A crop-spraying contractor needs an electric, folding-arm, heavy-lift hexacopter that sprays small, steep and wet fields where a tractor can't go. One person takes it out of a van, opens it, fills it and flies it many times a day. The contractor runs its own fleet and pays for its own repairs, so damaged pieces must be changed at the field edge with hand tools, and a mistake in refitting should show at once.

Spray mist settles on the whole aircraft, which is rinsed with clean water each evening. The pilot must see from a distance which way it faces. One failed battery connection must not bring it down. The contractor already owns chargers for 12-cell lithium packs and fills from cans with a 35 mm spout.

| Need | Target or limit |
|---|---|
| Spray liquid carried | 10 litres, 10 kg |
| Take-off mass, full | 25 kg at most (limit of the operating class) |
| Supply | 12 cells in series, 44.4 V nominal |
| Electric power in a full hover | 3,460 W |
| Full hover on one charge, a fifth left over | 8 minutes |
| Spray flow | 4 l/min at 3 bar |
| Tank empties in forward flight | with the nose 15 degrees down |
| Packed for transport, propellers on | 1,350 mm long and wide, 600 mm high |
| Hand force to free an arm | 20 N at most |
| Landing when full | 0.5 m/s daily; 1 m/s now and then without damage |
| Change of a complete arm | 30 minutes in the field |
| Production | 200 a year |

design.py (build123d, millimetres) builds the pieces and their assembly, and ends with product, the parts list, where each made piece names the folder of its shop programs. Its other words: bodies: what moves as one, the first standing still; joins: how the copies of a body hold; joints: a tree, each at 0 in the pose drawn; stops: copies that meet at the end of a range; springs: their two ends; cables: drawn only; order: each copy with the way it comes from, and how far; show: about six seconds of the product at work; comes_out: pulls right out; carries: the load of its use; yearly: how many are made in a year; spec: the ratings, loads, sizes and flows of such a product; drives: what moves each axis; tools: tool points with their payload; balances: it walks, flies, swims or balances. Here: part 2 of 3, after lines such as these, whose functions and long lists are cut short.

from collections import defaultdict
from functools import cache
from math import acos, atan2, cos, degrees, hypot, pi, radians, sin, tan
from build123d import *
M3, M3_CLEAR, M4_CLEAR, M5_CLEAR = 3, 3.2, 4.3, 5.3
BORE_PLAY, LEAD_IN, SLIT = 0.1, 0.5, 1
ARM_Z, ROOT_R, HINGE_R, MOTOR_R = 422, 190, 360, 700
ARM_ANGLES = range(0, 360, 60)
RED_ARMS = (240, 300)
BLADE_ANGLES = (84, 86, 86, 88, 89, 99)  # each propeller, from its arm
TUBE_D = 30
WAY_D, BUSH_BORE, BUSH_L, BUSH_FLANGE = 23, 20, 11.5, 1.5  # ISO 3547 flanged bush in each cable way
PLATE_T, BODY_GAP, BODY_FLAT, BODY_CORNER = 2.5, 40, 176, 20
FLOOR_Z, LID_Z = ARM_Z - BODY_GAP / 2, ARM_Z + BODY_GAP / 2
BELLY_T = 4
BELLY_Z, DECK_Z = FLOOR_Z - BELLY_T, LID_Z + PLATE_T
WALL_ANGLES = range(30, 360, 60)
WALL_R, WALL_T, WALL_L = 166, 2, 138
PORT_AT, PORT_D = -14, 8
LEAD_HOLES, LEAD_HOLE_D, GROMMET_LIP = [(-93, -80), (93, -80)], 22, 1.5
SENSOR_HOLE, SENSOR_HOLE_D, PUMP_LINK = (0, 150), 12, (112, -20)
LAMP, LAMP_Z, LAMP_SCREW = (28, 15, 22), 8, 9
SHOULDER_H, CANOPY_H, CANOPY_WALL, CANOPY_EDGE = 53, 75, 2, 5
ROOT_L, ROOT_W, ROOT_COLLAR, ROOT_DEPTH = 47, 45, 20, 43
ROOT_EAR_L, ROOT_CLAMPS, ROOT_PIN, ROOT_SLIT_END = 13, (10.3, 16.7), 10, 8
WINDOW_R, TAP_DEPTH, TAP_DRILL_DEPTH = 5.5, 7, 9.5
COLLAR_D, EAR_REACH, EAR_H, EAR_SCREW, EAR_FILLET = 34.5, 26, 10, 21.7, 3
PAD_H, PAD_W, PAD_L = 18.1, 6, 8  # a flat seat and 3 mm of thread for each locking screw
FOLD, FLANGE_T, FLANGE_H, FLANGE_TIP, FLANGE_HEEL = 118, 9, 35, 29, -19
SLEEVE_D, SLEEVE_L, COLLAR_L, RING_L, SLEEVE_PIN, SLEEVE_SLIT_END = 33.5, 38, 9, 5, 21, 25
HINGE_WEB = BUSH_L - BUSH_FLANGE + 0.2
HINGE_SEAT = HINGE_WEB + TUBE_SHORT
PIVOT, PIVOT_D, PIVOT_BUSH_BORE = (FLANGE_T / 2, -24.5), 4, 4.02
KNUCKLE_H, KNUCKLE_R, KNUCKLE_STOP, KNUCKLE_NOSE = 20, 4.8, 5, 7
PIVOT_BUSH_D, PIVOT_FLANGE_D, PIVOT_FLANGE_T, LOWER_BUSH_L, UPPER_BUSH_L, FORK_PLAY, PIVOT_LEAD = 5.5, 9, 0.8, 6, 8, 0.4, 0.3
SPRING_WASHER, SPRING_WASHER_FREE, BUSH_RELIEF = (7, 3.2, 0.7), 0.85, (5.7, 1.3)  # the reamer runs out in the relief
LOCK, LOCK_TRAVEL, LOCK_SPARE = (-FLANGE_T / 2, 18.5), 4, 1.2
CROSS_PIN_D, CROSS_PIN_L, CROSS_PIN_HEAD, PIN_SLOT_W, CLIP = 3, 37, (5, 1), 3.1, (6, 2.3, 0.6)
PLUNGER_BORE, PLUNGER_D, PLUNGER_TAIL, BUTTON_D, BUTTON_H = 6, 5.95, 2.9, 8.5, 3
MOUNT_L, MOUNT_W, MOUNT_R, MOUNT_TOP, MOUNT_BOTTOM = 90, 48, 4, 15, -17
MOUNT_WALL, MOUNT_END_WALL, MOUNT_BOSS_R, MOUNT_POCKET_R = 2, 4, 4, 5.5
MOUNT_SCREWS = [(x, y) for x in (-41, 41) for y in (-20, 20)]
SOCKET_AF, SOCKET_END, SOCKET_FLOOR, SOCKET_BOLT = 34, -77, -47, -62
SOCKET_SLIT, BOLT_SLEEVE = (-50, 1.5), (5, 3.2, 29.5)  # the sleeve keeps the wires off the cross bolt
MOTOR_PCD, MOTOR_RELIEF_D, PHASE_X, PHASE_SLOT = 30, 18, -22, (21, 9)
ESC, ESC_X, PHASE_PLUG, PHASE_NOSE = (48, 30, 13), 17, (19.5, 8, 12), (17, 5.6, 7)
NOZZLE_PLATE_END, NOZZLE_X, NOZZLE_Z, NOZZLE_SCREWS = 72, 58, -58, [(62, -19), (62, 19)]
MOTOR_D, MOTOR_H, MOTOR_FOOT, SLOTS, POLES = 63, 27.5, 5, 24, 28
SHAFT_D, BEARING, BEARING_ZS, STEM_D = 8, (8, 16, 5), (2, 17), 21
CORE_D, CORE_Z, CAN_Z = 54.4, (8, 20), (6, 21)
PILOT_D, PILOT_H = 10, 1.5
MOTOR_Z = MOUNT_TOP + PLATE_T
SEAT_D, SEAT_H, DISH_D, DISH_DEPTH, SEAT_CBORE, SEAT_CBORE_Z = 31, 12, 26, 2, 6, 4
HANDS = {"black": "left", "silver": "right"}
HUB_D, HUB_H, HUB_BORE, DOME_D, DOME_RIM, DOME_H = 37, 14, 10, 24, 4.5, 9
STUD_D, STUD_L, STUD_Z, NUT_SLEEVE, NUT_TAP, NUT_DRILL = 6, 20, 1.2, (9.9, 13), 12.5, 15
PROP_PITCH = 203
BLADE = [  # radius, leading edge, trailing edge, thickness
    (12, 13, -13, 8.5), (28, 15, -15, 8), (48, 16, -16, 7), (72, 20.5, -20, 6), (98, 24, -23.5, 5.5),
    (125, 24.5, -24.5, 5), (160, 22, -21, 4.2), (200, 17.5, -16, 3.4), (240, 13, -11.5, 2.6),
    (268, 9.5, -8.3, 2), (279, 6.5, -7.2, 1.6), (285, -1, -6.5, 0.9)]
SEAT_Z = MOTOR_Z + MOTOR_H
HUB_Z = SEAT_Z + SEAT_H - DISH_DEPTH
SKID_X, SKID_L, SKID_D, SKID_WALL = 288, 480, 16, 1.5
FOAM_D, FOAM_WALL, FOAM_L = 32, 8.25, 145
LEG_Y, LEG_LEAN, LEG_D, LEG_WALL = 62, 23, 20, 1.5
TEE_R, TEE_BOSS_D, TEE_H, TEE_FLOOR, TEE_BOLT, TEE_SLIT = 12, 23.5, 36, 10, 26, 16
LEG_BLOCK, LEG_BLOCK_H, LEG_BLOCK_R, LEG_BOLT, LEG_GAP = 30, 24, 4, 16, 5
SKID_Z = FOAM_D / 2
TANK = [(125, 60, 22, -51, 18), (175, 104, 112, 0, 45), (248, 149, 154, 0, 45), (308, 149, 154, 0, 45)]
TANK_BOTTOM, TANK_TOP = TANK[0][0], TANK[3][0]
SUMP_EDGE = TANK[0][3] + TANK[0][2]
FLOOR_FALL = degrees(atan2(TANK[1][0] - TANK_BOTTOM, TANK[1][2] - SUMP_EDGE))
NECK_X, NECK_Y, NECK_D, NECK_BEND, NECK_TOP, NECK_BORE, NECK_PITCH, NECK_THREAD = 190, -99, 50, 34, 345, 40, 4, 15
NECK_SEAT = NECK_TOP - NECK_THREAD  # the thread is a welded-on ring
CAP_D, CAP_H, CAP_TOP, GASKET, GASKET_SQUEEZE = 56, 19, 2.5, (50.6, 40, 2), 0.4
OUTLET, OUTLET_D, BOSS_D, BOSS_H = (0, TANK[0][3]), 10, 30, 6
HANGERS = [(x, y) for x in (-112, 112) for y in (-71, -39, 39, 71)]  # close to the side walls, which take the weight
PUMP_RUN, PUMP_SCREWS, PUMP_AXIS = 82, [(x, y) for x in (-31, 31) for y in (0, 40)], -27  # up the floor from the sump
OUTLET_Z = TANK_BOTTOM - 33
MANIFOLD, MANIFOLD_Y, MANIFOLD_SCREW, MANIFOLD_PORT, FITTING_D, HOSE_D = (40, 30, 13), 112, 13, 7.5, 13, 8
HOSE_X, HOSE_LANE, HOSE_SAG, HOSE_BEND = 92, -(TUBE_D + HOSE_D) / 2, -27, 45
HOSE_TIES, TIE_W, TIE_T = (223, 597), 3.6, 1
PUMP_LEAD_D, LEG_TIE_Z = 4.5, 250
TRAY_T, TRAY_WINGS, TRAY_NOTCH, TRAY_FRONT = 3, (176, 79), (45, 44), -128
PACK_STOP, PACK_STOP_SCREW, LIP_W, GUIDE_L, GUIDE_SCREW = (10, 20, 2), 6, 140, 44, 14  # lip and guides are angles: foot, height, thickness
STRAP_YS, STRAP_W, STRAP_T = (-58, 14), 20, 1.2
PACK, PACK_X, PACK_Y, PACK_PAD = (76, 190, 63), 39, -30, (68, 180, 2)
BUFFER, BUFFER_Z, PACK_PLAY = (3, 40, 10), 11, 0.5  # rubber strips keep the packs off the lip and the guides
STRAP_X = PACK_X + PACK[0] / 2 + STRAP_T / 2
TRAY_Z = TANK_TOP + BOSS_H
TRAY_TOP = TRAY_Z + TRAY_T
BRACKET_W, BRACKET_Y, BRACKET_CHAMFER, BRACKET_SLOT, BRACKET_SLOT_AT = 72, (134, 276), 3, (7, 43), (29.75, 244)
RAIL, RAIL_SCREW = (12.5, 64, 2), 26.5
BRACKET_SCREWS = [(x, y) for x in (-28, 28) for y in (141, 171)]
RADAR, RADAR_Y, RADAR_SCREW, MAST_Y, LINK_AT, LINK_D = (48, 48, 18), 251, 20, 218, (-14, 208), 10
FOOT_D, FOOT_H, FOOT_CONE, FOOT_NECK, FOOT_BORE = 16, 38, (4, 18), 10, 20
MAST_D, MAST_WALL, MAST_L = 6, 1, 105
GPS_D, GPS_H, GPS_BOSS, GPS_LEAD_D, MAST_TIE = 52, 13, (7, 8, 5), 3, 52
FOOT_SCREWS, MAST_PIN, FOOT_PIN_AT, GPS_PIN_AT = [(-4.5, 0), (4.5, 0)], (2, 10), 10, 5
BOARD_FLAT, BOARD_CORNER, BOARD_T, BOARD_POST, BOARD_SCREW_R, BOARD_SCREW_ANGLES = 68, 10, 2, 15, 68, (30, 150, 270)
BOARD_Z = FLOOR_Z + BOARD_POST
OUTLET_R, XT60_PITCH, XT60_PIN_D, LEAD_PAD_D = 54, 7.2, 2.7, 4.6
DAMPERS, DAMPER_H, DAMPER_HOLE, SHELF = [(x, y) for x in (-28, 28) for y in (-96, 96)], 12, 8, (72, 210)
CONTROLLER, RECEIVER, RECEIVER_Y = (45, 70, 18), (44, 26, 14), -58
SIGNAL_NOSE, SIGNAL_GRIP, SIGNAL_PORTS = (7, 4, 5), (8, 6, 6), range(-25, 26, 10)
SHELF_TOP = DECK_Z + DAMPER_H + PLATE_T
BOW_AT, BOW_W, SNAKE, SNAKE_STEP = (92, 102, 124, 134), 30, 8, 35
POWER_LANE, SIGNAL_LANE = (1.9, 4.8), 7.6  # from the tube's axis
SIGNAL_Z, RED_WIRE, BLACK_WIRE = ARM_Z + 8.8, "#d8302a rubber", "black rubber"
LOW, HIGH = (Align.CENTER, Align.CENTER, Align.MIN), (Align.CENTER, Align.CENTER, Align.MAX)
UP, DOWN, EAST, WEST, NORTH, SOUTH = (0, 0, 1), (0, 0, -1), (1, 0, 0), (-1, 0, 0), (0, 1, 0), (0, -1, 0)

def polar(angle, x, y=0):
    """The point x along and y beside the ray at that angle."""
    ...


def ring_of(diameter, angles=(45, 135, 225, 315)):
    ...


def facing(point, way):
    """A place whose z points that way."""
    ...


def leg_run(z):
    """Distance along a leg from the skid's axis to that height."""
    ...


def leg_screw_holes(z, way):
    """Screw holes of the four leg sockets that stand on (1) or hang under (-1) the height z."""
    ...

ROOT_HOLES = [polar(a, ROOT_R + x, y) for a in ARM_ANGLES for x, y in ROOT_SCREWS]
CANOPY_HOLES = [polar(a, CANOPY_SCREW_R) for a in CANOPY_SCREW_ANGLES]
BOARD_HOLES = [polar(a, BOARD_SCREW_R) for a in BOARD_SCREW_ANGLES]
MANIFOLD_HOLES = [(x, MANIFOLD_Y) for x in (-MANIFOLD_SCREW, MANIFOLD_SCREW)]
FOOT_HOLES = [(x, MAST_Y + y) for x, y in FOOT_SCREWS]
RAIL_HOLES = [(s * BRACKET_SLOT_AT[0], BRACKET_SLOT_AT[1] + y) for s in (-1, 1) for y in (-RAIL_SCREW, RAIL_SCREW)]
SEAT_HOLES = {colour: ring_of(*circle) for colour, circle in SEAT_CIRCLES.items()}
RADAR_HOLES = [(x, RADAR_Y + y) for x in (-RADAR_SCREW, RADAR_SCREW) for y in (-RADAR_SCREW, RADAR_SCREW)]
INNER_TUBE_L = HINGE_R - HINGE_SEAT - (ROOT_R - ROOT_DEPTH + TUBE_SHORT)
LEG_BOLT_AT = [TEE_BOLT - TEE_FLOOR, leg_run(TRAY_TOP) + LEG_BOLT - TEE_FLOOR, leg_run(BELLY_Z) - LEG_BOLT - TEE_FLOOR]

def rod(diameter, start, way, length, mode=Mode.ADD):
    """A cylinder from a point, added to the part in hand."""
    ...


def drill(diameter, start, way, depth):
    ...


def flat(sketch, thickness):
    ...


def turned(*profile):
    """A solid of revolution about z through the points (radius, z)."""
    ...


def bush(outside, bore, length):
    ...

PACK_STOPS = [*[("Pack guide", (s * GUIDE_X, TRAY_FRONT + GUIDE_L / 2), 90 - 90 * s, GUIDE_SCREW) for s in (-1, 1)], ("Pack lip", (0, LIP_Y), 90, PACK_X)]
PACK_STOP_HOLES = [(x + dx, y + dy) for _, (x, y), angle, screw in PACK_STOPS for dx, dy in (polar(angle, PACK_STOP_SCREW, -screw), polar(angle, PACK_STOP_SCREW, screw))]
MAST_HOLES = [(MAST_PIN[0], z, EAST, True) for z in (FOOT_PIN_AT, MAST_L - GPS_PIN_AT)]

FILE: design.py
def make_cable_bush():
    """Its flange lies under z = 0."""
    r, bore, flange, end = WAY_D / 2, BUSH_BORE / 2, TUBE_D / 2, BUSH_L - BUSH_FLANGE
    return turned((bore + LEAD_IN, -BUSH_FLANGE), (flange, -BUSH_FLANGE), (flange, 0), (r, 0), (r, end - LEAD_IN), (r - LEAD_IN, end),
                  (bore + LEAD_IN, end), (bore, end - LEAD_IN), (bore, LEAD_IN - BUSH_FLANGE))


def make_cable_tie():
    """Drawn tight round the pack leads, it bears on their grommet and takes the pull of unplugging."""
    loop = bush(19, 15, 7.6)
    with BuildPart() as tie:
        add(loop)
        with Locations((0, 11.5, 0)):
            Box(9, 7, 10, align=LOW)
    return tie.part


def make_tie(tube_d, line_d):
    """A cable tie round a tube on the z axis and a line that lies against it toward +x, with its head and cut tail."""
    reach = (tube_d + line_d) / 2
    slope = degrees(acos((tube_d - line_d) / 2 / reach))
    with BuildSketch() as band:
        for grow, mode in ((TIE_T, Mode.ADD), (0, Mode.SUBTRACT)):
            r, s = tube_d / 2 + grow, line_d / 2 + grow
            (x0, y0), (x1, y1) = polar(slope, r), polar(slope, s)
            with BuildLine():
                ThreePointArc((x0, y0), (-r, 0), (x0, -y0))
                Line((x0, -y0), (reach + x1, -y1))
                ThreePointArc((reach + x1, -y1), (reach + s, 0), (reach + x1, y1))
                Line((reach + x1, y1), (x0, y0))
            make_face(mode=mode)
        with Locations((0, tube_d / 2 + TIE_T / 2)):
            Rectangle(4, 3.5, align=(Align.CENTER, Align.MIN))
            Rectangle(TIE_T, 6, align=(Align.CENTER, Align.MIN))
    with BuildPart() as tie:
        extrude(band.sketch, TIE_W / 2, both=True)
    return tie.part


def make_damper():
    """A hollow silicone ball whose necks snap into the plates; four of 0.5 N/mm hang the shelf at 19 Hz."""
    neck, lip, bore, ball, wall, middle = DAMPER_HOLE / 2, DAMPER_HOLE / 2 + GROMMET_LIP, DAMPER_HOLE / 2 - 1.2, 8.5, 1, DAMPER_H / 2
    low, high = -PLATE_T, DAMPER_H + PLATE_T
    with BuildPart() as damper:
        with BuildSketch(Plane.XZ):
            with BuildLine():
                Polyline((lip - wall, wall), (bore, wall), (bore, low - GROMMET_LIP), (neck, low - GROMMET_LIP), (lip, low), (neck, low), (neck, 0), (lip, 0))
                ThreePointArc((lip, 0), (ball, middle), (lip, DAMPER_H))
                Polyline((lip, DAMPER_H), (neck, DAMPER_H), (neck, high), (lip, high), (neck, high + GROMMET_LIP), (bore, high + GROMMET_LIP),
                         (bore, DAMPER_H - wall), (lip - wall, DAMPER_H - wall))
                ThreePointArc((lip - wall, DAMPER_H - wall), (ball - wall, middle), (lip - wall, wall))
            make_face()
        revolve(axis=Axis.Z)
    return damper.part


def make_skid_plug():
    """Three ribs grip the skid's bore."""
    core, rib = SKID_D / 2 - SKID_WALL - 0.8, SKID_D / 2 - SKID_WALL + 0.3
    ribs = [p for z in (-12, -8, -4) for p in ((core, z), (rib, z + 1.5), (rib, z + 2), (core, z + 2))]
    return turned((0, -12), *ribs, (core, 0), (11, 0), (11, 1.5), (8, 3), (0, 3))


# Motor and propeller

def make_motor_base():
    r, bore = MOTOR_D / 2 - 1, BEARING[1] / 2
    low, high = BEARING_ZS[0] + BEARING[2], BEARING_ZS[1]
    blank = turned((bore, 0), (r - 2, 0), (r, 2), (r, MOTOR_FOOT), (STEM_D / 2 + 1.5, MOTOR_FOOT), (STEM_D / 2 + 1.5, CORE_Z[0]), (STEM_D / 2, CORE_Z[0]),
                   (STEM_D / 2, high + BEARING[2]), (bore, high + BEARING[2]), (bore, high), (bore - 1, high), (bore - 1, low), (bore, low))
    with BuildPart() as base:
        add(blank)
        for x, y in ring_of(MOTOR_PCD):
            drill(4, (x, y, 0), UP, MOTOR_FOOT)
        with BuildSketch(), Locations((PHASE_X, 0)):
            SlotOverall(16, 6, rotation=90)
        extrude(amount=MOTOR_FOOT, mode=Mode.SUBTRACT)
    return base.part


@cache
def make_motor_core():
    with BuildSketch(Plane.XY.offset(CORE_Z[0])) as lamination:
        Circle(CORE_D / 2)
        Circle(STEM_D / 2, mode=Mode.SUBTRACT)
        with PolarLocations(0, SLOTS, 180 / SLOTS):
            Polygon((18, -1.2), (26, -2.25), (26, -0.8), (28, -0.8), (28, 0.8), (26, 0.8), (26, 2.25), (18, 1.2), align=None, mode=Mode.SUBTRACT)
    return flat(lamination.sketch, CORE_Z[1] - CORE_Z[0])


def make_motor_winding():
    with BuildPart() as coils:
        with BuildSketch(Plane.XY.offset(CORE_Z[0] - 2.5)), PolarLocations(0, SLOTS):
            Polygon((18.5, -2.2), (25.6, -3), (25.6, 3), (18.5, 2.2), align=None)
        extrude(amount=CORE_Z[1] - CORE_Z[0] + 6.5)
        with BuildSketch(Plane.XY.offset(CORE_Z[0])), PolarLocations(0, SLOTS):
            with Locations((22, 0)):
                Rectangle(10, 2.5)
        extrude(amount=CORE_Z[1] - CORE_Z[0], mode=Mode.SUBTRACT)
        add(Pos(0, 0, CORE_Z[1]) * bush(39, 35, 2))
    return coils.part


def make_motor_magnets():
    with BuildSketch(Plane.XY.offset(CAN_Z[0])) as ring:
        Circle(MOTOR_D / 2)
        Circle(MOTOR_D / 2 - 1.8, mode=Mode.SUBTRACT)
        with PolarLocations(CORE_D / 2 + 0.4, POLES):
            Rectangle(2.4, 5, align=(Align.MIN, Align.CENTER))
    return flat(ring.sketch, CAN_Z[1] - CAN_Z[0])


def make_motor_bell():
    """The vented top with the shaft and its retaining collar."""
    r, shaft, race = MOTOR_D / 2, SHAFT_D / 2, SHAFT_D / 2 + 1.2
    top = BEARING_ZS[1] + BEARING[2]
    blank = turned((0, 0.5), (race, 0.5), (race, BEARING_ZS[0]), (shaft, BEARING_ZS[0]), (shaft, top), (race, top), (race, top + 0.5), (12, top + 0.5),
                   (14, MOTOR_H - 2.5), (r - 3.5, MOTOR_H - 2.5), (r - 2.5, CAN_Z[1]), (r, CAN_Z[1]), (r, CAN_Z[1] + 1.5), (r - 2, MOTOR_H - 1.5),
                   (r - 3, MOTOR_H - 0.8), (SEAT_D / 2 + 1, MOTOR_H), (PILOT_D / 2 - 0.02, MOTOR_H), (PILOT_D / 2 - 0.02, MOTOR_H + STUD_Z), (0, MOTOR_H + STUD_Z))
    with BuildPart() as bell:
        add(blank)
        with BuildSketch(Plane.XY.offset(CAN_Z[1] + 0.8)), PolarLocations(r - 2, 20):
            Rectangle(6, 6.2)
        extrude(amount=3.4, mode=Mode.SUBTRACT)
        for x, y in SEAT_HOLES["black"] + SEAT_HOLES["silver"]:
            drill(M3, (x, y, MOTOR_H), DOWN, 4.7)
    return bell.part


def blade_section(x, lead, trail, thickness):
    """A cambered section, set to the propeller's pitch; it flattens toward the hub."""
    twist = min(atan2(PROP_PITCH, 2 * pi * x), radians(0.45 * (x - 10)))
    chord = (lead - trail) / cos(twist)
    plane = Plane((x, (lead + trail) / 2, HUB_H / 2 + 1), x_dir=(0, cos(twist), sin(twist)), z_dir=EAST)
    skins = [(-0.5, 0.06), (-0.25, 0.42), (0.05, 0.62), (0.3, 0.55), (0.45, 0.27), (0.5, 0), (0.45, -0.22), (0.3, -0.36), (0.05, -0.36), (-0.25, -0.24), (-0.5, -0.06)]
    points = [plane.from_local_coords((u * chord, v * thickness)) for u, v in skins]
    return Face(Wire([Edge.make_spline(points, parameters=list(range(len(points)))), Edge.make_line(points[-1], points[0])]))


def propeller(colour):
    """Two blades that turn anticlockwise, on a hub with the pegs for that seat."""
    blade = Solid.make_loft([blade_section(*row).outer_wire() for row in BLADE])
    r, spigot, bore = HUB_D / 2, DISH_D / 2 - 0.05, HUB_BORE / 2
    hub = turned((bore, 0), (spigot, 0), (spigot, DISH_DEPTH + 0.3), (r, DISH_DEPTH + 0.3), (r, HUB_H - 1.5), (r - 2, HUB_H), (bore, HUB_H))
    with BuildPart() as screw:
        add([hub, blade, Rot(0, 0, 180) * blade])
        for x, y in SEAT_HOLES[colour]:  # drive pegs
            rod(SEAT_CBORE - 0.2, (x, y, 0), DOWN, 2.5)
    return screw.part


def make_propeller_ccw():
    return propeller("silver")


def make_propeller_cw():
    return mirror(propeller("black"), Plane.XZ)


# Bought units

def case(size, radius=3):
    with BuildPart() as unit:
        with BuildSketch():
            RectangleRounded(size[0], size[1], radius)
        extrude(amount=size[2])
        chamfer(unit.edges().group_by(Axis.Z)[-1], 1)
    return unit.part


def signal_nose(grow=0):
    """What a signal plug puts into its socket, under z = 0; the rib is its key."""
    with BuildPart() as nose:
        Box(SIGNAL_NOSE[0] + grow, SIGNAL_NOSE[1] + grow, SIGNAL_NOSE[2], align=HIGH)
        with Locations((1.5, SIGNAL_NOSE[1] / 2, 0)):
            Box(1.5, 1.6, SIGNAL_NOSE[2], align=HIGH)
    return nose.part


def make_signal_plug():
    nose = signal_nose(0.04)
    with BuildPart() as plug:
        Box(*SIGNAL_GRIP, align=LOW)
        add(nose)
    return plug.part


def port(point, way):
    """A socket's mouth in a unit's side, with the key upward."""
    return Plane(origin=point, x_dir=Vector(UP).cross(Vector(way)), z_dir=way).location


CONTROLLER_PORTS = [port((s * CONTROLLER[0] / 2, y, CONTROLLER[2] / 2), (s, 0, 0)) for s in (-1, 1) for y in SIGNAL_PORTS]
RECEIVER_PORT, RADAR_PORT = port((-RECEIVER[0] / 2, 6, RECEIVER[2] / 2), WEST), port((0, -RADAR[1] / 2, RADAR[2] / 2), SOUTH)
PHASE_PORT = port((ESC[0] / 2 - 14, 0, ESC[2] + PHASE_PLUG[1] / 2 + 0.5), WEST)


def socketed(size, ports, radius=3):
    body, nose = case(size, radius), signal_nose()
    with BuildPart() as unit:
        add(body)
        add([mouth * nose for mouth in ports], mode=Mode.SUBTRACT)
    return unit.part


def make_speed_controller():
    """With an MR60 socket for the motor on its top."""
    body = case(ESC)
    with BuildPart() as unit:
        add(body)
        with Locations(PHASE_PORT):
            Box(PHASE_PLUG[0], PHASE_PLUG[1] + 1, PHASE_PLUG[2], align=HIGH)
        with BuildSketch(Plane(PHASE_PORT)):
            Trapezoid(*PHASE_NOSE[:2], 70)
        extrude(amount=-PHASE_NOSE[2], mode=Mode.SUBTRACT)
    return unit.part


def make_phase_plug():
    with BuildPart() as plug:
        with BuildSketch():
            SlotOverall(*PHASE_PLUG[:2])
        extrude(amount=PHASE_PLUG[2])
        with BuildSketch():
            Trapezoid(PHASE_NOSE[0] + 0.04, PHASE_NOSE[1] + 0.04, 70)
        extrude(amount=-PHASE_NOSE[2])
    return plug.part


def make_status_lamp():
    with BuildPart() as lamp:
        Box(LAMP[0], LAMP[2], LAMP[1], align=LOW)
        chamfer(lamp.edges().group_by(Axis.Z)[-1], 1.2)
        drill(11, (0, -2, LAMP[1]), DOWN, 1.5)
        add(Pos(0, -2, LAMP[1] - 1.5) * turned((0, 0), (4, 0), (3, 1.2), (0, 1.5)))
        with Locations((0, LAMP[2] / 2, 11)):
            Box(8, 10, 3, mode=Mode.SUBTRACT)
        for x in (-LAMP_SCREW, LAMP_SCREW):
            drill(M3, (x, 0, 0), UP, 6)
    return lamp.part


def make_gps():
    r, bore = GPS_D / 2, MAST_D / 2 + 0.05
    disc = turned((bore, -10), (5, -10), (7, 0), (r - 2, 0), (r, 2), (r, GPS_H - 3), (r - 2.5, GPS_H - 1), (0, GPS_H), (0, 0), (bore, 0))
    with BuildPart() as antenna:
        add(disc)
        rod(GPS_BOSS[0], (0, 0, GPS_BOSS[2]), SOUTH, r + GPS_BOSS[1])
        drill(MAST_PIN[0] - 0.02, (-r, 0, -GPS_PIN_AT), EAST, GPS_D)
    return antenna.part


def make_radar():
    body = socketed(RADAR, [RADAR_PORT], 4)
    with BuildPart() as radar:
        add(body)
        for x, y in RADAR_HOLES:
            drill(M3, (x, y - RADAR_Y, 0), UP, 7)
    return radar.part


def make_link_socket():
    return turned((0, -10), (LINK_D / 2, -10), (LINK_D / 2, 0), (6.5, 0), (6.5, 14), (0, 14))


def make_link_plug():
    return turned((0, 0), (6.8, 0), (6.8, 13), (4, 16), (3, 22), (0, 22))


def make_aerial():
    with BuildPart() as aerial:
        rod(PORT_D, (0, 0, -WALL_T - 5), UP, WALL_T + 5)
        rod(11, (0, 0, 0), UP, 21)
        with Locations((0, 0, 21)):
            Sphere(6)
        rod(10, (0, 0, 21), SOUTH, 50)
    return aerial.part


def make_nozzle_body():
    """Saddle, anti-drip barrel, blanked side port with its web, and outlet; z is 0 on the barrel's axis."""
    top = MOUNT_BOTTOM - PLATE_T - NOZZLE_Z
    with BuildPart() as body:
        with BuildSketch(Plane.XY.offset(top)), Locations((NOZZLE_SCREWS[0][0] - NOZZLE_X - 2, 0)):
            RectangleRounded(22, MOUNT_W, 3)
        extrude(amount=-16)
        rod(18, (0, 0, -24), UP, top + 14)
        rod(15, (-26, 0, 0), EAST, 48)
        rod(17, (0, 0, 0), NORTH, 24)
        rod(14, (0, 0, 0), NORTH, 42)
        with BuildSketch():
            Polygon((-21, 0), (21, 0), (21, 18), (7, 42), (-7, 42), (-21, 18), align=None)
        extrude(amount=1.25, both=True)
        drill(6, (-26, 0, 0), EAST, 29)
        drill(5, (0, 0, 0), DOWN, 24)
        for x, y in NOZZLE_SCREWS:
            drill(M3, (x - NOZZLE_X, y, top), DOWN, 9)
    return body.part


def make_nozzle_cap():
    """Bayonet cap with two wings, a grip ring and a 110 degree fan tip."""
    blank = turned((0.6, -12), (4, -12), (5.5, -7), (10, -7), (12, -4), (12, 8), (9, 8), (9, 0), (2.5, 0), (2.5, -9), (0.6, -11))
    ring = bush(36, 32, 3)
    with BuildPart() as cap:
        add([blank, Pos(0, 0, 5) * ring])
        with Locations((0, -14.5, 2), (0, 14.5, 2)):
            Box(2.5, 7, 12)
    return cap.part


def make_drip_cap():
    return turned((0, 0), (9, 0), (9, 13), (8, 14), (0, 14))


def make_nozzle_inlet():
    return turned((3, 0), (6, 0), (6, 11), (4, 11), (4, 2), (3, 2))


def make_collet():
    return turned((4, 0), (5, 0), (5, 2), (7, 2), (7, 5), (4, 5))


def make_manifold():
    """The inlet points away from the screwed face, two outlets to each side."""
    axis, block = MANIFOLD[2] / 2, case(MANIFOLD)
    with BuildPart() as manifold:
        add(block)
        rod(FITTING_D, (0, 0, MANIFOLD[2]), UP, 14)
        drill(HOSE_D, (0, 0, axis), UP, axis + 14)
        drill(6, (0, -MANIFOLD_PORT, axis), NORTH, 2 * MANIFOLD_PORT)
        for side in (-1, 1):
            drill(M3, (side * MANIFOLD_SCREW, 0, 0), UP, TAP_DEPTH)
            drill(HOSE_D, (-MANIFOLD[0] / 2, side * MANIFOLD_PORT, axis), EAST, MANIFOLD[0])
    return manifold.part


def make_filler_cap():
    r, bore = CAP_D / 2, NECK_D / 2
    blank = turned((0.6, 0), (bore, 0), (bore, CAP_TOP - CAP_H), (r, CAP_TOP - CAP_H), (r, CAP_TOP - 3), (r - 3, CAP_TOP), (r - 7, CAP_TOP), (r - 8, CAP_TOP - 0.8), (0.6, CAP_TOP - 0.8))
    with BuildPart() as cap:
        add(blank)
        for x, y in ring_of(CAP_D - 0.6, range(15, 360, 30)):
            rod(3, (x, y, CAP_TOP - CAP_H), UP, CAP_H - 3.5)
    return cap.part


def make_tank_boss():
    return turned((0, 0), (BOSS_D / 2, 0), (BOSS_D / 2, 2), (7, BOSS_H), (2.5, BOSS_H), (2.5, 0.5), (0, 0.5))


def make_outlet_boss():
    return turned((OUTLET_D / 2, 0), (14, 0), (14, 3), (10, 5), (10, 11), (6.58, 11), (6.58, 2), (OUTLET_D / 2, 2))


def make_outlet_elbow():
    with BuildPart() as elbow:
        rod(13.16, (0, 0, 0), UP, 8)
        with BuildSketch():
            RegularPolygon(8.5, 6, major_radius=False)
        extrude(amount=-6)
        rod(14, (0, 0, 0), DOWN, 29)
        rod(13, (0, 0, -22), SOUTH, 21)
        drill(7, (0, 0, 8), DOWN, 34)
        drill(HOSE_D, (0, -1, -22), SOUTH, 20)
    return elbow.part


def make_pump():
    """Foot, diaphragm head with its two ports, and motor stator, under z = 0."""
    with BuildPart() as pump:
        with BuildSketch(), Locations((0, 20)):
            RectangleRounded(76, 56, 6)
        extrude(amount=-3)
        with BuildSketch(Plane.XZ.offset(45)), Locations((0, PUMP_AXIS)):
            RectangleRounded(50, 50, 10)
        extrude(amount=-38)
        rod(44, (0, -7, PUMP_AXIS), NORTH, 42)
        with Locations((0, 15, -2)):
            Box(24, 40, 8, align=HIGH)
        rod(34, (0, 35, PUMP_AXIS), NORTH, 22)
        rod(13, (-12, -45, PUMP_AXIS), SOUTH, 16)
        rod(13, (25, -30, PUMP_AXIS), EAST, 14)
        drill(HOSE_D, (-12, -61, PUMP_AXIS), NORTH, 35)
        drill(HOSE_D, (39, -30, PUMP_AXIS), WEST, 14)
        drill(6, (39, -30, PUMP_AXIS), WEST, 51)
        drill(6, (0, 57, PUMP_AXIS), SOUTH, 60)
        for x, y in PUMP_SCREWS:
            drill(M5_CLEAR, (x, y, 0), DOWN, 3)
    return pump.part


def make_pump_rotor():
    return turned((0, -2), (2.97, -2), (2.97, 57.1), (17.5, 57.1), (17.5, 36), (21, 36), (21, 60), (19, 62), (0, 62))


def make_battery():
    with BuildPart() as pack:
        Box(*PACK, align=LOW)
        fillet(pack.edges().filter_by(Axis.Y), 4)
    return pack.part


def make_strap():
    width, height = 2 * STRAP_X + STRAP_T, PACK[2] + PACK_PAD[2] + TRAY_T + 2 * STRAP_T
    with BuildPart() as strap:
        with BuildSketch(Plane.XZ), Locations((0, (PACK[2] + PACK_PAD[2] - TRAY_T) / 2)):
            RectangleRounded(width, height, 2)
            RectangleRounded(width - 2 * STRAP_T, height - 2 * STRAP_T, 0.8, mode=Mode.SUBTRACT)
        extrude(amount=STRAP_W / 2, both=True)
    return strap.part


def make_power_plug(pin):
    """A pin in a shroud. Plus has 7 mm and the pin on the aircraft, minus 8 mm and the pin on the pack: only like poles mate."""
    r = pin / 2
    return turned((0, 0), (3.6, 0), (r + 3, 9), (r + 3, 34), (r + 1.8, 34), (r + 1.8, 22), (r, 22), (r, 31), (r - 1, 32), (0, 32))


def make_power_socket(pin):
    """The other half, whose nose enters the shroud."""
    r = pin / 2
    return turned((0, 0), (3.6, 0), (r + 3, 9), (r + 3, 22), (r + 1.7, 22), (r + 1.7, 34), (r, 34), (r, 22), (0, 22))


def make_balance_plug():
    with BuildPart() as plug:
        Box(18, 6, 16, align=LOW)
        with Locations((0, 0, 16)):
            Box(16, 4, 8, mode=Mode.SUBTRACT)
    return plug.part


def make_arm_socket():
    """XT60PW, lying on the board with its mouth toward +x."""
    with BuildPart() as socket:
        with Locations((6, 0, 0)):
            Box(16, 16, 8.4, align=LOW)
        with Locations((14, 0, 4.2)):
            Box(14, 13.6, 6, mode=Mode.SUBTRACT)
    return socket.part


def make_arm_plug():
    with BuildPart() as plug:
        Box(14, 13.64, 6.04)
        with Locations((7, 0, 0)):
            Box(14, 16, 8.4)
    return plug.part


# Places of all copies, and the order in which they go together

places, members, joins = defaultdict(list), defaultdict(list), []


def xyz(vector):
    return [round(v, 3) for v in Vector(vector)]


def point(frame, *at):
    return xyz((frame * Pos(*at)).position)


def heading(frame, way):
    return xyz((frame * Pos(*way)).position - frame.position)


class Bench:
    """One stage of the assembly; places and directions are given in its own frame."""

    def __init__(self, name, frame=Location(), body="frame"):
        self.name, self.frame, self.body, self.steps = name, frame, body, []

    def copy(self, piece, place, body=None):
        places[piece].append(self.frame * place)
        name = f"{piece}-{len(places[piece])}"
        members[body or self.body].append(name)
        return name

    def step(self, names, way=UP, travel=40, **more):
        self.steps.append({"put": list(names), "from": heading(self.frame, way), "travel": travel, **more})

    def put(self, piece, place, way=UP, travel=40, body=None, **more):
        name = self.copy(piece, place, body)
        self.step([name], way, travel, **more)
        return name

    def each(self, piece, spots, way=UP, travel=20, body=None):
        """Copies that stand along that way and come in along it."""
        names = [self.copy(piece, facing(spot, way), body) for spot in spots]
        self.step(names, way, travel)
        return names

    def bolt(self, piece, middle, way, grip):
        """A cross bolt and its locknut."""
        reach = Vector(way) * grip / 2
        self.each(piece, [Vector(middle) + reach], way, grip + 15)
        self.each("Locknut", [Vector(middle) - reach], -Vector(way))

    def fit(self, other, way=UP, travel=60):
        self.steps.append({"group": other.name, "steps": other.steps})
        self.step(["@" + other.name], way, travel)


def level(points, z):
    return [(x, y, z) for x, y in points]


def arm_frame(angle, x=0):
    return Rot(0, 0, angle) * Pos(x, 0, ARM_Z)


def wall_frame(angle):
    """On a wall's outer face: x along the wall, y up, z outward."""
    return arm_frame(angle, WALL_R + WALL_T / 2) * Plane.YZ.location


def outlet_frame(angle):
    """On the power board, between the pins of an arm's socket."""
    return Rot(0, 0, angle) * Pos(OUTLET_R, 0, BOARD_Z + BOARD_T)


def leg_frame(turn, y):
    """On the skid's axis under a leg, z up the leg."""
    return Rot(0, 0, turn) * Pos(SKID_X, y, SKID_Z) * Rot(0, -LEG_LEAN, 0)


# On the pump's foot, under the falling floor of the tank
PUMP_FRAME = Pos(0, SUMP_EDGE, TANK_BOTTOM) * Rot(FLOOR_FALL, 0, 0) * Pos(0, PUMP_RUN, -BOSS_H)
MAST_Z = BELLY_Z + FOOT_H - FOOT_BORE


def tie(bench, piece, place, held, body=None):
    name = bench.copy(piece, place, body)
    bench.steps.append({"put": [name], "in_place": "tied"})
    joins.append([name, held, "tie"])


def plug_in(bench, piece, mouth, unit):
    """Held by its sprung contacts and its latch."""
    joins.append([bench.put(piece, mouth, heading(mouth, UP), 9), unit, "press"])


def link(bench, spot, way, sheet):
    """A sealed connector through a plate, with its plug and nut."""
    mouth = facing(spot, way)
    bench.step([bench.copy("Link socket", mouth), bench.copy("Link plug", mouth * Pos(0, 0, 14))], way)
    bench.each("Link nut", [point(mouth, 0, 0, -sheet)], -Vector(way))


def build_tank():
    bench = Bench("tank")
    tank = bench.put("Tank", Location())
    bosses = bench.each("Tank boss", level(HANGERS, TANK_TOP))
    down = heading(PUMP_FRAME, DOWN)
    bosses += bench.each("Tank boss", [point(PUMP_FRAME, x, y, BOSS_H) for x, y in PUMP_SCREWS], down)
    bosses += bench.each("Outlet boss", [(*OUTLET, TANK_BOTTOM)], DOWN)
    bosses += bench.each("Neck ring", [(x, NECK_Y, NECK_SEAT) for x in (-NECK_X, NECK_X)])
    joins.extend([boss, tank, "weld"] for boss in bosses)
    elbow = Pos(*OUTLET, TANK_BOTTOM - 11)
    bench.step([bench.copy("Outlet elbow", elbow), bench.copy("Outlet collet", elbow * facing((0, -21, -22), SOUTH))], DOWN)
    bench.step([bench.copy("Pump", PUMP_FRAME), bench.copy("Pump rotor", PUMP_FRAME * facing((0, 0, PUMP_AXIS), NORTH), "pump rotor")], down)
    bench.each("Button screw M5x8", [point(PUMP_FRAME, x, y, -3) for x, y in PUMP_SCREWS], down)
    return bench

def build_gear(main):
    tray = main.put("Battery tray", Pos(0, 0, TRAY_Z))
    joins.extend([main.put("Battery pad", Pos(x, PACK_Y, TRAY_TOP)), tray, "glue"] for x in (-PACK_X, PACK_X))
    for piece, middle, angle, _ in PACK_STOPS:
        seat = Pos(*middle, TRAY_TOP) * Rot(0, 0, angle)
        stop = main.put(piece, seat)
        for along in (-PACK_X, PACK_X) if piece == "Pack lip" else (0,):
            joins.append([main.put("Battery buffer", seat * Pos(-BUFFER[0] / 2, along, BUFFER_Z), heading(seat, WEST)), stop, "glue"])
    main.each("Button screw M3x10", level(PACK_STOP_HOLES, TRAY_Z), DOWN)
    main.each("Locknut", level(PACK_STOP_HOLES, TRAY_TOP + PACK_STOP[2]))
    legs = [leg_frame(turn, y) for turn in (0, 180) for y in (-LEG_Y, LEG_Y)]
    for leg in legs:
        main.put("Leg socket", leg * Pos(0, 0, leg_run(TRAY_TOP)))
    main.each("Button screw M3x8", level(leg_screw_holes(TRAY_TOP, 1), TRAY_Z), DOWN)
    for leg, inward in zip(legs, (NORTH, SOUTH) * 2):
        bench = Bench("leg", leg)
        bench.put("Leg", Pos(0, 0, TEE_FLOOR), DOWN, 120)
        bench.put("Leg socket", Pos(0, 0, leg_run(BELLY_Z)) * Rot(0, 180, 0))
        for z in LEG_BOLT_AT[1:]:
            bench.bolt("Cap screw M3x35", (0, 0, z + TEE_FLOOR), inward, LEG_BLOCK)
        main.steps += bench.steps
    for turn in (0, 180):
        bench = Bench(f"skid {turn}", leg_frame(turn, 0))
        skid = bench.put("Skid", Pos(0, SKID_L / 2, 0) * Rot(90, 0, 0))
        for side in (-1, 1):
            out = (0, side, 0)
            bench.put("Skid tee", Pos(0, side * LEG_Y, 0) * Rot(0, 0, 90 - 90 * side), out, SKID_L / 2)
            bench.bolt("Cap screw M3x30", (0, side * LEG_Y, 0), EAST, 2 * TEE_R)
            sleeve, = bench.each("Skid sleeve", [(0, side * (SKID_L / 2 - FOAM_L), 0)], out, FOAM_L + 10)
            plug, = bench.each("Skid plug", [(0, side * SKID_L / 2, 0)], out)
            joins.extend([[sleeve, skid, "press"], [plug, skid, "press"]])
        main.fit(bench, heading(bench.frame, DOWN))
        bolts = Bench("tee bolts", bench.frame)
        for y in (-LEG_Y, LEG_Y):
            bolts.bolt("Cap screw M3x30", (0, y, TEE_BOLT), EAST, TEE_BOSS_D)
        main.steps += bolts.steps
    main.fit(build_tank(), DOWN, 200)
    main.each("Button screw M5x8", level(HANGERS, TRAY_TOP))
    tie(main, "Leg tie", legs[0] * Pos(0, 0, leg_run(LEG_TIE_Z)) * Rot(0, 0, 90), "Leg-1")


def build_floor():
    """The bottom plate with all that is screwed to it from below."""
    bench = Bench("floor")
    plate = bench.put("Bottom plate", Pos(0, 0, BELLY_Z))
    for piece, spots in (("Lead grommet", LEAD_HOLES), ("Sensor grommet", [SENSOR_HOLE])):
        joins.extend([grommet, plate, "snap"] for grommet in bench.each(piece, level(spots, BELLY_Z)))
    link(bench, (*PUMP_LINK, BELLY_Z), DOWN, BELLY_T)
    bench.put("Manifold", Pos(0, MANIFOLD_Y, BELLY_Z) * Rot(0, 180, 0), DOWN)
    bench.each("Button screw M3x10", level(MANIFOLD_HOLES, FLOOR_Z))
    bench.each("Body standoff", level(CANOPY_HOLES, FLOOR_Z))
    bench.each("Board post", level(BOARD_HOLES, FLOOR_Z))
    sockets = [bench.put(f"Root socket {'red' if a in RED_ARMS else 'black'}", arm_frame(a, ROOT_R)) for a in ARM_ANGLES]
    bench.each("Button screw M3x10", level(ROOT_HOLES + CANOPY_HOLES + BOARD_HOLES, BELLY_Z), DOWN)
    power = Bench("power board")
    board = power.put("Power board", Pos(0, 0, BOARD_Z))
    joins.extend([power.put("Arm socket", outlet_frame(angle)), board, "solder"] for angle in ARM_ANGLES)
    bench.fit(power)
    bench.each("Button screw M3x6", level(BOARD_HOLES, BOARD_Z + BOARD_T))
    return bench, sockets


def build_bracket():
    bench, under = Bench("antenna"), BELLY_Z - PLATE_T
    bench.put("Antenna bracket", Pos(0, 0, under))
    for side in (-1, 1):
        bench.put("Bracket rail", Pos(side * BRACKET_SLOT_AT[0], BRACKET_SLOT_AT[1], BELLY_Z))
    bench.each("Button screw M3x10", level(RAIL_HOLES, BELLY_Z + RAIL[2]))
    bench.each("Locknut", level(RAIL_HOLES, under), DOWN)
    foot = bench.put("Mast foot", Pos(0, MAST_Y, BELLY_Z))
    bench.each("Button screw M3x8", level(FOOT_HOLES, under), DOWN)
    seat = Pos(0, RADAR_Y, under) * Rot(0, 180, 0)
    radar = bench.put("Radar", seat, DOWN)
    bench.each("Button screw M3x8", level(RADAR_HOLES, BELLY_Z))
    plug_in(bench, "Signal plug", seat * RADAR_PORT, radar)
    mast = bench.put("Mast", Pos(0, MAST_Y, MAST_Z), travel=30)
    gps = bench.put("Satellite antenna", Pos(0, MAST_Y, MAST_Z + MAST_L), travel=20)
    for held, (_, z, way, _) in zip((foot, gps), MAST_HOLES):
        pin, = bench.each("Mast pin", [(-MAST_PIN[1] / 2, MAST_Y, MAST_Z + z)], way)
        joins.extend([[pin, held, "press"], [mast, held, "glue"]])
    link(bench, (*LINK_AT, BELLY_Z), UP, PLATE_T)
    tie(bench, "Mast tie", Pos(0, MAST_Y, BELLY_Z + MAST_TIE) * Rot(0, 0, -90), mast)
    return bench


def build_walls(main):
    for angle in WALL_ANGLES:
        bench = Bench(f"wall {angle}", wall_frame(angle))
        bench.put({150: "Port wall", 270: "Front wall"}.get(angle, "Side wall"), Pos(0, 0, -WALL_T), NORTH, 50)
        if angle == 150:
            bench.put("Aerial", Pos(PORT_AT, 0, 0))
            bench.each("Aerial nut", [(PORT_AT, 0, -WALL_T)], DOWN, 10)
        elif angle == 270:
            bench.put("Status lamp", Pos(0, LAMP_Z, 0))
            bench.each("Button screw M3x6", [(x, LAMP_Z, -WALL_T) for x in (-LAMP_SCREW, LAMP_SCREW)], DOWN)
        if len(bench.steps) > 1:
            main.fit(bench, UP, 90)
        else:
            main.steps += bench.steps


def build_lid():
    bench = Bench("lid")
    plate = bench.put("Top plate", Pos(0, 0, LID_Z))
    dampers = bench.each("Damper", level(DAMPERS, DECK_Z))
    joins.extend([damper, plate, "snap"] for damper in dampers)
    return bench, dampers


def build_shelf(dampers):
    bench = Bench("shelf")
    shelf = bench.put("Avionics shelf", Pos(0, 0, SHELF_TOP - PLATE_T))
    joins.extend([damper, shelf, "snap"] for damper in dampers)
    for piece, y, ports in (("Flight controller", 0, CONTROLLER_PORTS), ("Receiver", RECEIVER_Y, [RECEIVER_PORT])):
        seat = Pos(0, y, SHELF_TOP)
        unit = bench.put(piece, seat)
        joins.append([unit, shelf, "glue"])  # double-sided foam tape
        for mouth in ports:
            plug_in(bench, "Signal plug", seat * mouth, unit)
    return bench


def build_hinge(n, angle, colour):
    """Both halves with pivot and lock, and the two tubes. Ramps, wedges, cross pin and plunger are greased with lithium grease NLGI 2."""
    bench, outer, lock = Bench(f"arm {n}", arm_frame(angle, HINGE_R)), f"outer arm {n}", f"plunger {n}"
    fixed = bench.put(f"Inner hinge {colour}", Location())
    fork = Bench(f"fork {n}", bench.frame, outer)
    moving = fork.put(f"Outer hinge {colour}", Location())
    for piece, way in (("Lower pivot bush", -1), ("Upper pivot bush", 1)):
        liner = fork.copy(piece, facing((*PIVOT, way * KNUCKLE_H / 2), (0, 0, way)))
        fork.steps.append({"put": [liner], "path": [heading(fork.frame, move) for move in ((0, 0, -way * UPPER_BUSH_L), (0, -20, 0))]})
        joins.extend([[liner, moving, "press"]] * (way < 0))
    bench.fit(fork, EAST, 40)
    bench.each("Pivot screw", [(*PIVOT, KNUCKLE_H / 2 + UPPER_BUSH_L)], UP, 50, outer)
    bench.each("Pivot spring washer", [(*PIVOT, -FLANGE_H / 2)], DOWN, body=outer)
    bench.each("Locknut", [(*PIVOT, -FLANGE_H / 2 - SPRING_WASHER[2])], DOWN, body=outer)
    spring, = bench.each("Lock spring", [(LOCK[0], FLANGE_TIP, 0)], NORTH)
    bench.put("Lock plunger", Pos(LOCK[0], LOCK[1] - PLUNGER_TAIL, 0) * Rot(-90, 0, 0), NORTH, body=lock)
    pin, = bench.each("Cross pin", [(*LOCK, FLANGE_H / 2)], UP, 45, lock)
    clip = bench.put("Pin clip", Pos(*LOCK, -FLANGE_H / 2 - 0.22 - CLIP[2]) * Rot(0, 0, -90), NORTH, 20, lock)
    joins.append([clip, pin, "snap"])
    tubes = []
    for piece, start, way, half, body in (("Inner tube", -HINGE_SEAT - INNER_TUBE_L, -1, fixed, None), ("Outer tube", HINGE_SEAT, 1, moving, outer)):
        bench.put("Cable bush", facing((way * HINGE_WEB, 0, 0), (-way, 0, 0)), (way, 0, 0), 50, body)
        tubes.append(bench.put(piece, Pos(start, 0, 0) * Rot(0, 90, 0), (way, 0, 0), 50, body))
        bench.each("Button screw M3x5", [(way * (FLANGE_T + SLEEVE_PIN), 0, PAD_H)], body=body)
        bench.each("Cap screw M3x10", [(way * (FLANGE_T + SLEEVE_L - COLLAR_L / 2), -EAR_SCREW, -EAR_H / 2)], DOWN, body=body)
        joins.append([tubes[-1], half, "clamp"])
    return bench, dict(fixed=fixed, moving=moving, spring=spring, pin=pin, inner=tubes[0], outer=tubes[1])


def hand(n):
    """The colour of a rotor's seat and nut."""
    return "black" if n % 2 else "silver"


def build_drive(n, angle, spin):
    """Motor on its plate, with the propeller seat."""
    bench, rotor = Bench(f"drive {n}", arm_frame(angle, MOTOR_R), f"outer arm {n}"), f"rotor {n}"
    foot = Pos(0, 0, MOTOR_Z)
    unit = [bench.copy(piece, foot) for piece in ("Motor base", "Motor core", "Motor winding")]
    unit += [bench.copy(piece, foot * spin, rotor) for piece in ("Motor bell", "Motor magnets")]
    for z in BEARING_ZS:
        unit += [bench.copy("Motor bearing outer ring", foot * Pos(0, 0, z)), bench.copy("Motor bearing inner ring", foot * Pos(0, 0, z), rotor)]
    bench.step(unit)
    bench.put("Motor plate", Pos(0, 0, MOUNT_TOP), DOWN)
    bench.each("Motor washer", level(ring_of(MOTOR_PCD), MOUNT_TOP), DOWN)
    bench.each("Cap screw M4x8", level(ring_of(MOTOR_PCD), MOUNT_TOP - 0.8), DOWN)
    bench.put(f"Propeller seat {hand(n)}", Pos(0, 0, SEAT_Z) * spin, body=rotor)
    bench.each("Cap screw M3x8", [point(spin, *p, SEAT_Z + SEAT_CBORE_Z) for p in SEAT_HOLES[hand(n)]], body=rotor)
    bench.put(f"Propeller stud {HANDS[hand(n)]}", Pos(0, 0, SEAT_Z + STUD_Z + STUD_L), body=rotor)
    return bench


def build_pod(n, angle, spin):
    """Motor mount with controller and drive; the black arms carry a nozzle."""
    bench = Bench(f"pod {n}", arm_frame(angle, MOTOR_R), f"outer arm {n}")
    mount = bench.put("Motor mount", Location())
    seat = Pos(ESC_X, 0, MOUNT_BOTTOM + MOUNT_WALL)
    esc = bench.put("Speed controller", seat)
    joins.append([esc, mount, "glue"])  # thermal tape
    plug_in(bench, "Phase plug", seat * PHASE_PORT, esc)
    bench.put("Cable bush", facing((SOCKET_FLOOR, 0, 0), EAST), WEST, 50)
    bench.fit(build_drive(n, angle, spin))
    bench.each("Button screw M3x8", level(MOUNT_SCREWS, MOTOR_Z))
    if angle not in RED_ARMS:
        spray, centre = Bench(f"nozzle {n}", bench.frame, bench.body), Pos(NOZZLE_X, 0, NOZZLE_Z)
        spray.step([spray.copy(piece, centre * place) for piece, place in (
            ("Nozzle body", Location()), ("Nozzle cap", Pos(0, 0, -24)), ("Drip cap", facing((22, 0, 0), EAST)),
            ("Nozzle inlet", facing((-26, 0, 0), WEST)), ("Nozzle collet", facing((-37, 0, 0), WEST)))])
        spray.put("Nozzle plate", Pos(0, 0, MOUNT_BOTTOM - PLATE_T))
        spray.each("Button screw M3x10", level(NOZZLE_SCREWS, MOUNT_BOTTOM))
        bench.fit(spray, DOWN)
        bench.each("Button screw M3x8", level(MOUNT_SCREWS, MOUNT_BOTTOM - PLATE_T), DOWN)
    return bench, mount


def build_arm(main, n, angle, socket):
    bench, parts = build_hinge(n, angle, "red" if angle in RED_ARMS else "black")
    pod, mount = build_pod(n, angle, Rot(0, 0, BLADE_ANGLES[n - 1]))
    bench.body, bolt_x = pod.body, MOTOR_R - HINGE_R + SOCKET_BOLT
    bench.each("Bolt sleeve", [(bolt_x, -BOLT_SLEEVE[2] / 2, 0)], NORTH, 35)
    bench.fit(pod, EAST)
    bench.bolt("Cap screw M3x40", (bolt_x, 0, 0), NORTH, SOCKET_AF)
    root = Bench("root", arm_frame(angle, ROOT_R))
    root.put("Cable bush", facing((-ROOT_DEPTH, 0, 0), WEST), EAST, 80)
    root.fit(bench, EAST, 80)
    root.each("Button screw M3x5", [(ROOT_PIN, 0, PAD_H)])
    root.each("Cap screw M3x10", [(x, EAR_SCREW, EAR_H / 2) for x in ROOT_CLAMPS])
    plug = root.copy("Arm plug", root.frame.inverse() * outlet_frame(angle) * Pos(14, 0, 4.2))
    root.steps.append({"put": [plug], "path": [heading(root.frame, move) for move in ((8, 0, 0), (0, 0, 11), (-26, 0, 0), (0, 0, 70))]})
    joins.append([plug, f"Arm socket-{n}", "press"])  # held by its sprung contacts, and pulled by hand through the hatch
    if angle not in RED_ARMS:
        for r, part, body in zip(HOSE_TIES, ("inner", "outer"), ("frame", pod.body)):
            tie(root, "Hose tie", Pos(r - ROOT_R, 0, 0) * Rot(0, 90, 0), parts[part], body)
    main.steps += root.steps
    joins.extend([[parts["inner"], socket, "clamp"], [parts["outer"], mount, "clamp"]])
    return parts


# Leads that hang over the tank: colour, and the points they pass, the last being the plug's mouth
PACK_FRONT = PACK_Y - PACK[1] / 2
LEADS = [
    ("red", [(-41, PACK_FRONT, 364), (-41, -158, 362), (-48, -196, 335), (-64, -228, 305), (-84, -246, 298)]),
    ("black", [(-33, PACK_FRONT, 354), (-33, -152, 352), (-20, -190, 328), (-3, -221, 305), (-1, -248, 298)]),
    ("red", [(30, PACK_FRONT, 364), (29, -156, 362), (12, -188, 333), (11, -222, 305), (17, -253, 298)]),
    ("black", [(38, PACK_FRONT, 354), (38, -155, 352), (49, -202, 332), (70, -246, 305), (85, -272, 298)]),
]
BALANCE_LEADS = [[(x, PACK_FRONT, 337), (x, -160, 337), (x - 1, -192, 320), (x - 2, -204, 310)] for x in (-49, 23)]
BODY_LEADS = [
    ("red", [(-96, -77, 378), (-130, -109, 378), (-157, -114, 378), (-188, -128, 378)]),
    ("black", [(-90, -83, 372), (-86, -134, 362), (-62, -158, 350), (-63, -174, 335), (-64, -196, 320)]),
    ("red", [(96, -83, 372), (92, -122, 366), (76, -140, 352), (78, -160, 342), (84, -188, 335)]),
    ("black", [(90, -77, 332), (100, -25, 326), (100, 9, 326)]),
]


def plug_frame(path):
    """On the cable end of the plug that ends a lead."""
    return facing(path[-2], Vector(path[-1]) - Vector(path[-2]))


def into_plug(path):
    """A lead's corners, turning into line with its plug and ending in the solder cup."""
    return [*path[:-2], point(plug_frame(path), 0, 0, -7), point(plug_frame(path), 0, 0, 8)]


def build():
    main = Bench("hexacopter")
    build_gear(main)
    floor, sockets = build_floor()
    floor.steps.append({"group": "antenna", "steps": build_bracket().steps})
    floor.steps.append({"put": ["@antenna"], "from": list(NORTH), "travel": 80})
    floor.each("Cap screw M3x12", level(BRACKET_SCREWS, BELLY_Z - PLATE_T), DOWN)
    floor.each("Locknut", level(BRACKET_SCREWS, FLOOR_Z))
    main.fit(floor)
    main.each("Button screw M3x10", level(leg_screw_holes(BELLY_Z, -1), FLOOR_Z))
    for hole in LEAD_HOLES:
        main.steps.append({"put": [main.copy("Cable tie", Pos(*hole, FLOOR_Z + GROMMET_LIP))], "in_place": "tied"})
    build_walls(main)
    lid, dampers = build_lid()
    main.fit(lid)
    main.each("Button screw M3x8", level(ROOT_HOLES, DECK_Z))
    arms = [build_arm(main, n, angle, socket) for n, (angle, socket) in enumerate(zip(ARM_ANGLES, sockets), 1)]
    main.fit(build_shelf(dampers))
    main.put("Canopy", Pos(0, 0, DECK_Z), travel=90)
    main.each("Canopy screw", level(CANOPY_HOLES, DECK_Z + CANOPY_WALL))
    for n, x in enumerate((-NECK_X, NECK_X), 1):
        bench = Bench(f"cap {n}", Pos(x, NECK_Y, NECK_TOP + GASKET[2] - GASKET_SQUEEZE), f"cap {n}")
        cap = bench.put("Filler cap", Location())
        joins.append([bench.put("Cap gasket", Pos(0, 0, -GASKET[2]), DOWN), cap, "press"])
        main.fit(bench, UP, 20)
    packs = [main.put("Battery", Pos(x, PACK_Y, TRAY_TOP + PACK_PAD[2]), SOUTH, 250) for x in (-PACK_X, PACK_X)]
    for y in STRAP_YS:
        strap = main.copy("Battery strap", Pos(0, y, TRAY_TOP))
        main.steps.append({"put": [strap], "in_place": "threaded"})
        joins.extend([strap, held, "tie"] for held in (*packs, "Battery tray-1"))  # closed by hook and loop
    for leads, halves in ((LEADS, {"red": "socket", "black": "plug"}), (BODY_LEADS, {"red": "plug", "black": "socket"})):
        for colour, path in leads:
            main.put(f"Power {halves[colour]} {colour}", plug_frame(path), heading(plug_frame(path), UP), 5)
    for path in BALANCE_LEADS:
        main.put("Balance plug", plug_frame(path), heading(plug_frame(path), UP), 5)
    for n, (angle, blade) in enumerate(zip(ARM_ANGLES, BLADE_ANGLES), 1):
        hub = arm_frame(angle, MOTOR_R) * Pos(0, 0, HUB_Z) * Rot(0, 0, blade)
        main.put("Propeller CW" if n % 2 else "Propeller CCW", hub, body=f"rotor {n}")
        main.put(f"Propeller nut {hand(n)}", hub * Pos(0, 0, HUB_H), body=f"rotor {n}")
    return main.steps, arms


order, arms = build()


def copies(piece, shape):
    return [place * shape for place in places[piece]]


def cable(d, finish, corners):
    """A cable through corner points, each rounded to three diameters or more; a corner may name its body."""
    bodies, spots = zip(*[(c[0], Vector(c[1])) if isinstance(c[0], str) else ("frame", Vector(c)) for c in corners])
    ways = [(b - a).normalized() for a, b in zip(spots, spots[1:])]
    wanted = [0, *((3 * d + 3) * tan(radians(a.get_angle(b)) / 2) for a, b in zip(ways, ways[1:])), 0]
    share = [min(1, 0.98 * (b - a).length / max(s + t, 1)) for a, b, s, t in zip(spots, spots[1:], wanted, wanted[1:])]
    through = [[bodies[0], spots[0], ways[0]]]
    for k in range(1, len(spots) - 1):
        back = wanted[k] * min(share[k - 1], share[k])
        through += [[bodies[k], spots[k] - ways[k - 1] * back, ways[k - 1]]] * (back > 0.5) + [[bodies[k], spots[k] + ways[k] * back, ways[k]]]
    through.append([bodies[-1], spots[-1], ways[-1]])
    return {"d": d, "finish": finish, "through": [[body, xyz(spot), xyz(way)] for body, spot, way in through]}


def down_arm(n, y, z, *end, snake=0):
    """One lane through both tubes and the hinge of an arm, then on to points measured from the rotor axis; wires snake for slack."""
    arm, outer, clear = arm_frame(ARM_ANGLES[n - 1]), f"outer arm {n}", FLANGE_T + 10
    waves = lambda start, sides: [point(arm, start + k * SNAKE_STEP, y + side * snake, z) for k, side in enumerate(sides) if snake]
    return [*waves(ROOT_R, (0, 1, -1, 0)), point(arm, HINGE_R - clear, y, z), (outer, point(arm, HINGE_R + clear, y, z)),
            *[(outer, p) for p in waves(HINGE_R + clear + 20, (0, 1, -1, 1, -1, 1, 0))], *[(outer, point(arm, MOTOR_R + x, y, z)) for x, y, z in end]]


def slack_bow(arm, side, start, end):
    """A bow in the body between two lanes (y, z); with the snake it pays out over 40 mm, of which a fold takes 34."""
    return [point(arm, x, side * y, z) for x, (y, z) in zip(BOW_AT, (start, (BOW_W, max(start[1], end[1])), (BOW_W, max(start[1], end[1])), end))]


def from_controller(side, number):
    """Out of a plug in the flight controller's side, counted from the tail, and down through the hatch."""
    x, y, z = side * (SHELF[0] / 2 + 11), SIGNAL_PORTS[number], SHELF_TOP + CONTROLLER[2] / 2
    return [(side * (CONTROLLER[0] / 2 + SIGNAL_GRIP[2]), y, z), (x, y, z), (x, y, SIGNAL_Z)]


def arm_cables(n, angle):
    arm, esc, outer, (y, z) = arm_frame(angle), ESC_X - ESC[0] / 2, f"outer arm {n}", POWER_LANE
    pin = (XT60_PITCH / 2, BOARD_Z + BOARD_T + 4.2 - ARM_Z)
    wires = [cable(3.5, finish, [point(arm, OUTLET_R + 28, s * pin[0], pin[1]), *slack_bow(arm, s, pin, POWER_LANE),
                                 *down_arm(n, s * y, z, (-32, s * y, z), (-17, s * 10, -8), (esc, s * 10, -8), snake=SNAKE)]) for s, finish in ((1, RED_WIRE), (-1, BLACK_WIRE))]
    side = 1 if cos(radians(angle)) > 0 else -1
    wires.append(cable(2.5, "white rubber", [*from_controller(side, 2 + round(sin(radians(angle))) + (side < 0)), *slack_bow(arm, -1, (0, SIGNAL_Z - ARM_Z), (0, SIGNAL_LANE)),
                                             *down_arm(n, 0, SIGNAL_LANE, (-31, 0, SIGNAL_LANE), (-17, 0, -5), (esc, 0, -5), snake=SNAKE)]))
    braid = down_arm(n, 0, z + 0.3, (HINGE_R - MOTOR_R + 32, 0, z + 0.3))  # a braided sleeve round the three, where the fold lays them bare
    wires.append(cable(8, "#2c4a34 fabric", [point(arm, HINGE_R - 32, 0, z + 0.3), *braid]))
    x, _, z = point(Pos(ESC_X, 0, MOUNT_BOTTOM + MOUNT_WALL) * PHASE_PORT, 0, 0, PHASE_PLUG[2])
    phase = [(x, z), (PHASE_X, z), (PHASE_X, MOTOR_Z + CORE_Z[0] - 2.5)]
    wires += [cable(2.8, BLACK_WIRE, [(outer, point(arm, MOTOR_R + x, y, z)) for x, z in phase]) for y in (-4, 0, 4)]
    return wires


def under_arm(n):
    """A hose from the bottom plate's edge to a nozzle. It hangs free between its ties, and bends under the hinge when the arm folds."""
    arm, outer, belly = arm_frame(ARM_ANGLES[n - 1]), f"outer arm {n}", BELLY_Z - MANIFOLD[2] / 2 - ARM_Z
    near = [(ROOT_R + 8, belly), (HOSE_TIES[0] - 9, HOSE_LANE), (HINGE_R - 2 * HOSE_BEND, HOSE_LANE), (HINGE_R - HOSE_BEND, HOSE_SAG)]
    far = [(HINGE_R + HOSE_BEND, HOSE_SAG), (HINGE_R + 2 * HOSE_BEND, HOSE_LANE), (HOSE_TIES[1] + 10, HOSE_LANE), (HOSE_TIES[1] + 30, HOSE_SAG),
           (MOTOR_R - 32, HOSE_SAG), (MOTOR_R - 3, NOZZLE_Z), (MOTOR_R + NOZZLE_X - 30, NOZZLE_Z)]
    return [*[point(arm, r, 0, z) for r, z in near], *[(outer, point(arm, r, 0, z)) for r, z in far]]


def hoses():
    """A clear hose from tank to pump, and black ones from pump to manifold and out to the four nozzles."""
    z, pump, loop = BELLY_Z - MANIFOLD[2] / 2, lambda x, y: point(PUMP_FRAME, x, y, PUMP_AXIS), OUTLET[1] - 53
    behind, mouth = TANK[3][2] + 12, MANIFOLD[0] / 2 - 12
    runs = [[(0, OUTLET[1] - 12, OUTLET_Z), (0, loop, OUTLET_Z), (-52, loop, OUTLET_Z), (-52, OUTLET[1] - 8, OUTLET_Z), pump(-12, -78), pump(-12, -50)],
            [pump(30, -30), pump(72, -30), pump(72, 90), (0, behind, 255), (0, behind, 318), (0, MANIFOLD_Y, 346), (0, MANIFOLD_Y, BELLY_Z - MANIFOLD[2])]]
    inner, outer = MANIFOLD_Y - MANIFOLD_PORT, MANIFOLD_Y + MANIFOLD_PORT
    to_side, to_nose = [(mouth, inner), (HOSE_X, inner), (HOSE_X, 0)], [(mouth, outer), (outer / tan(pi / 3), outer)]
    for n, side, feed in ((1, 1, to_side), (2, 1, to_nose), (3, -1, to_nose), (4, -1, to_side)):
        runs.append([*[(side * x, y, z) for x, y in feed], *under_arm(n)])
    return [cable(HOSE_D, "black plastic" if k else "#c9cdd2 plastic", run) for k, run in enumerate(runs)]
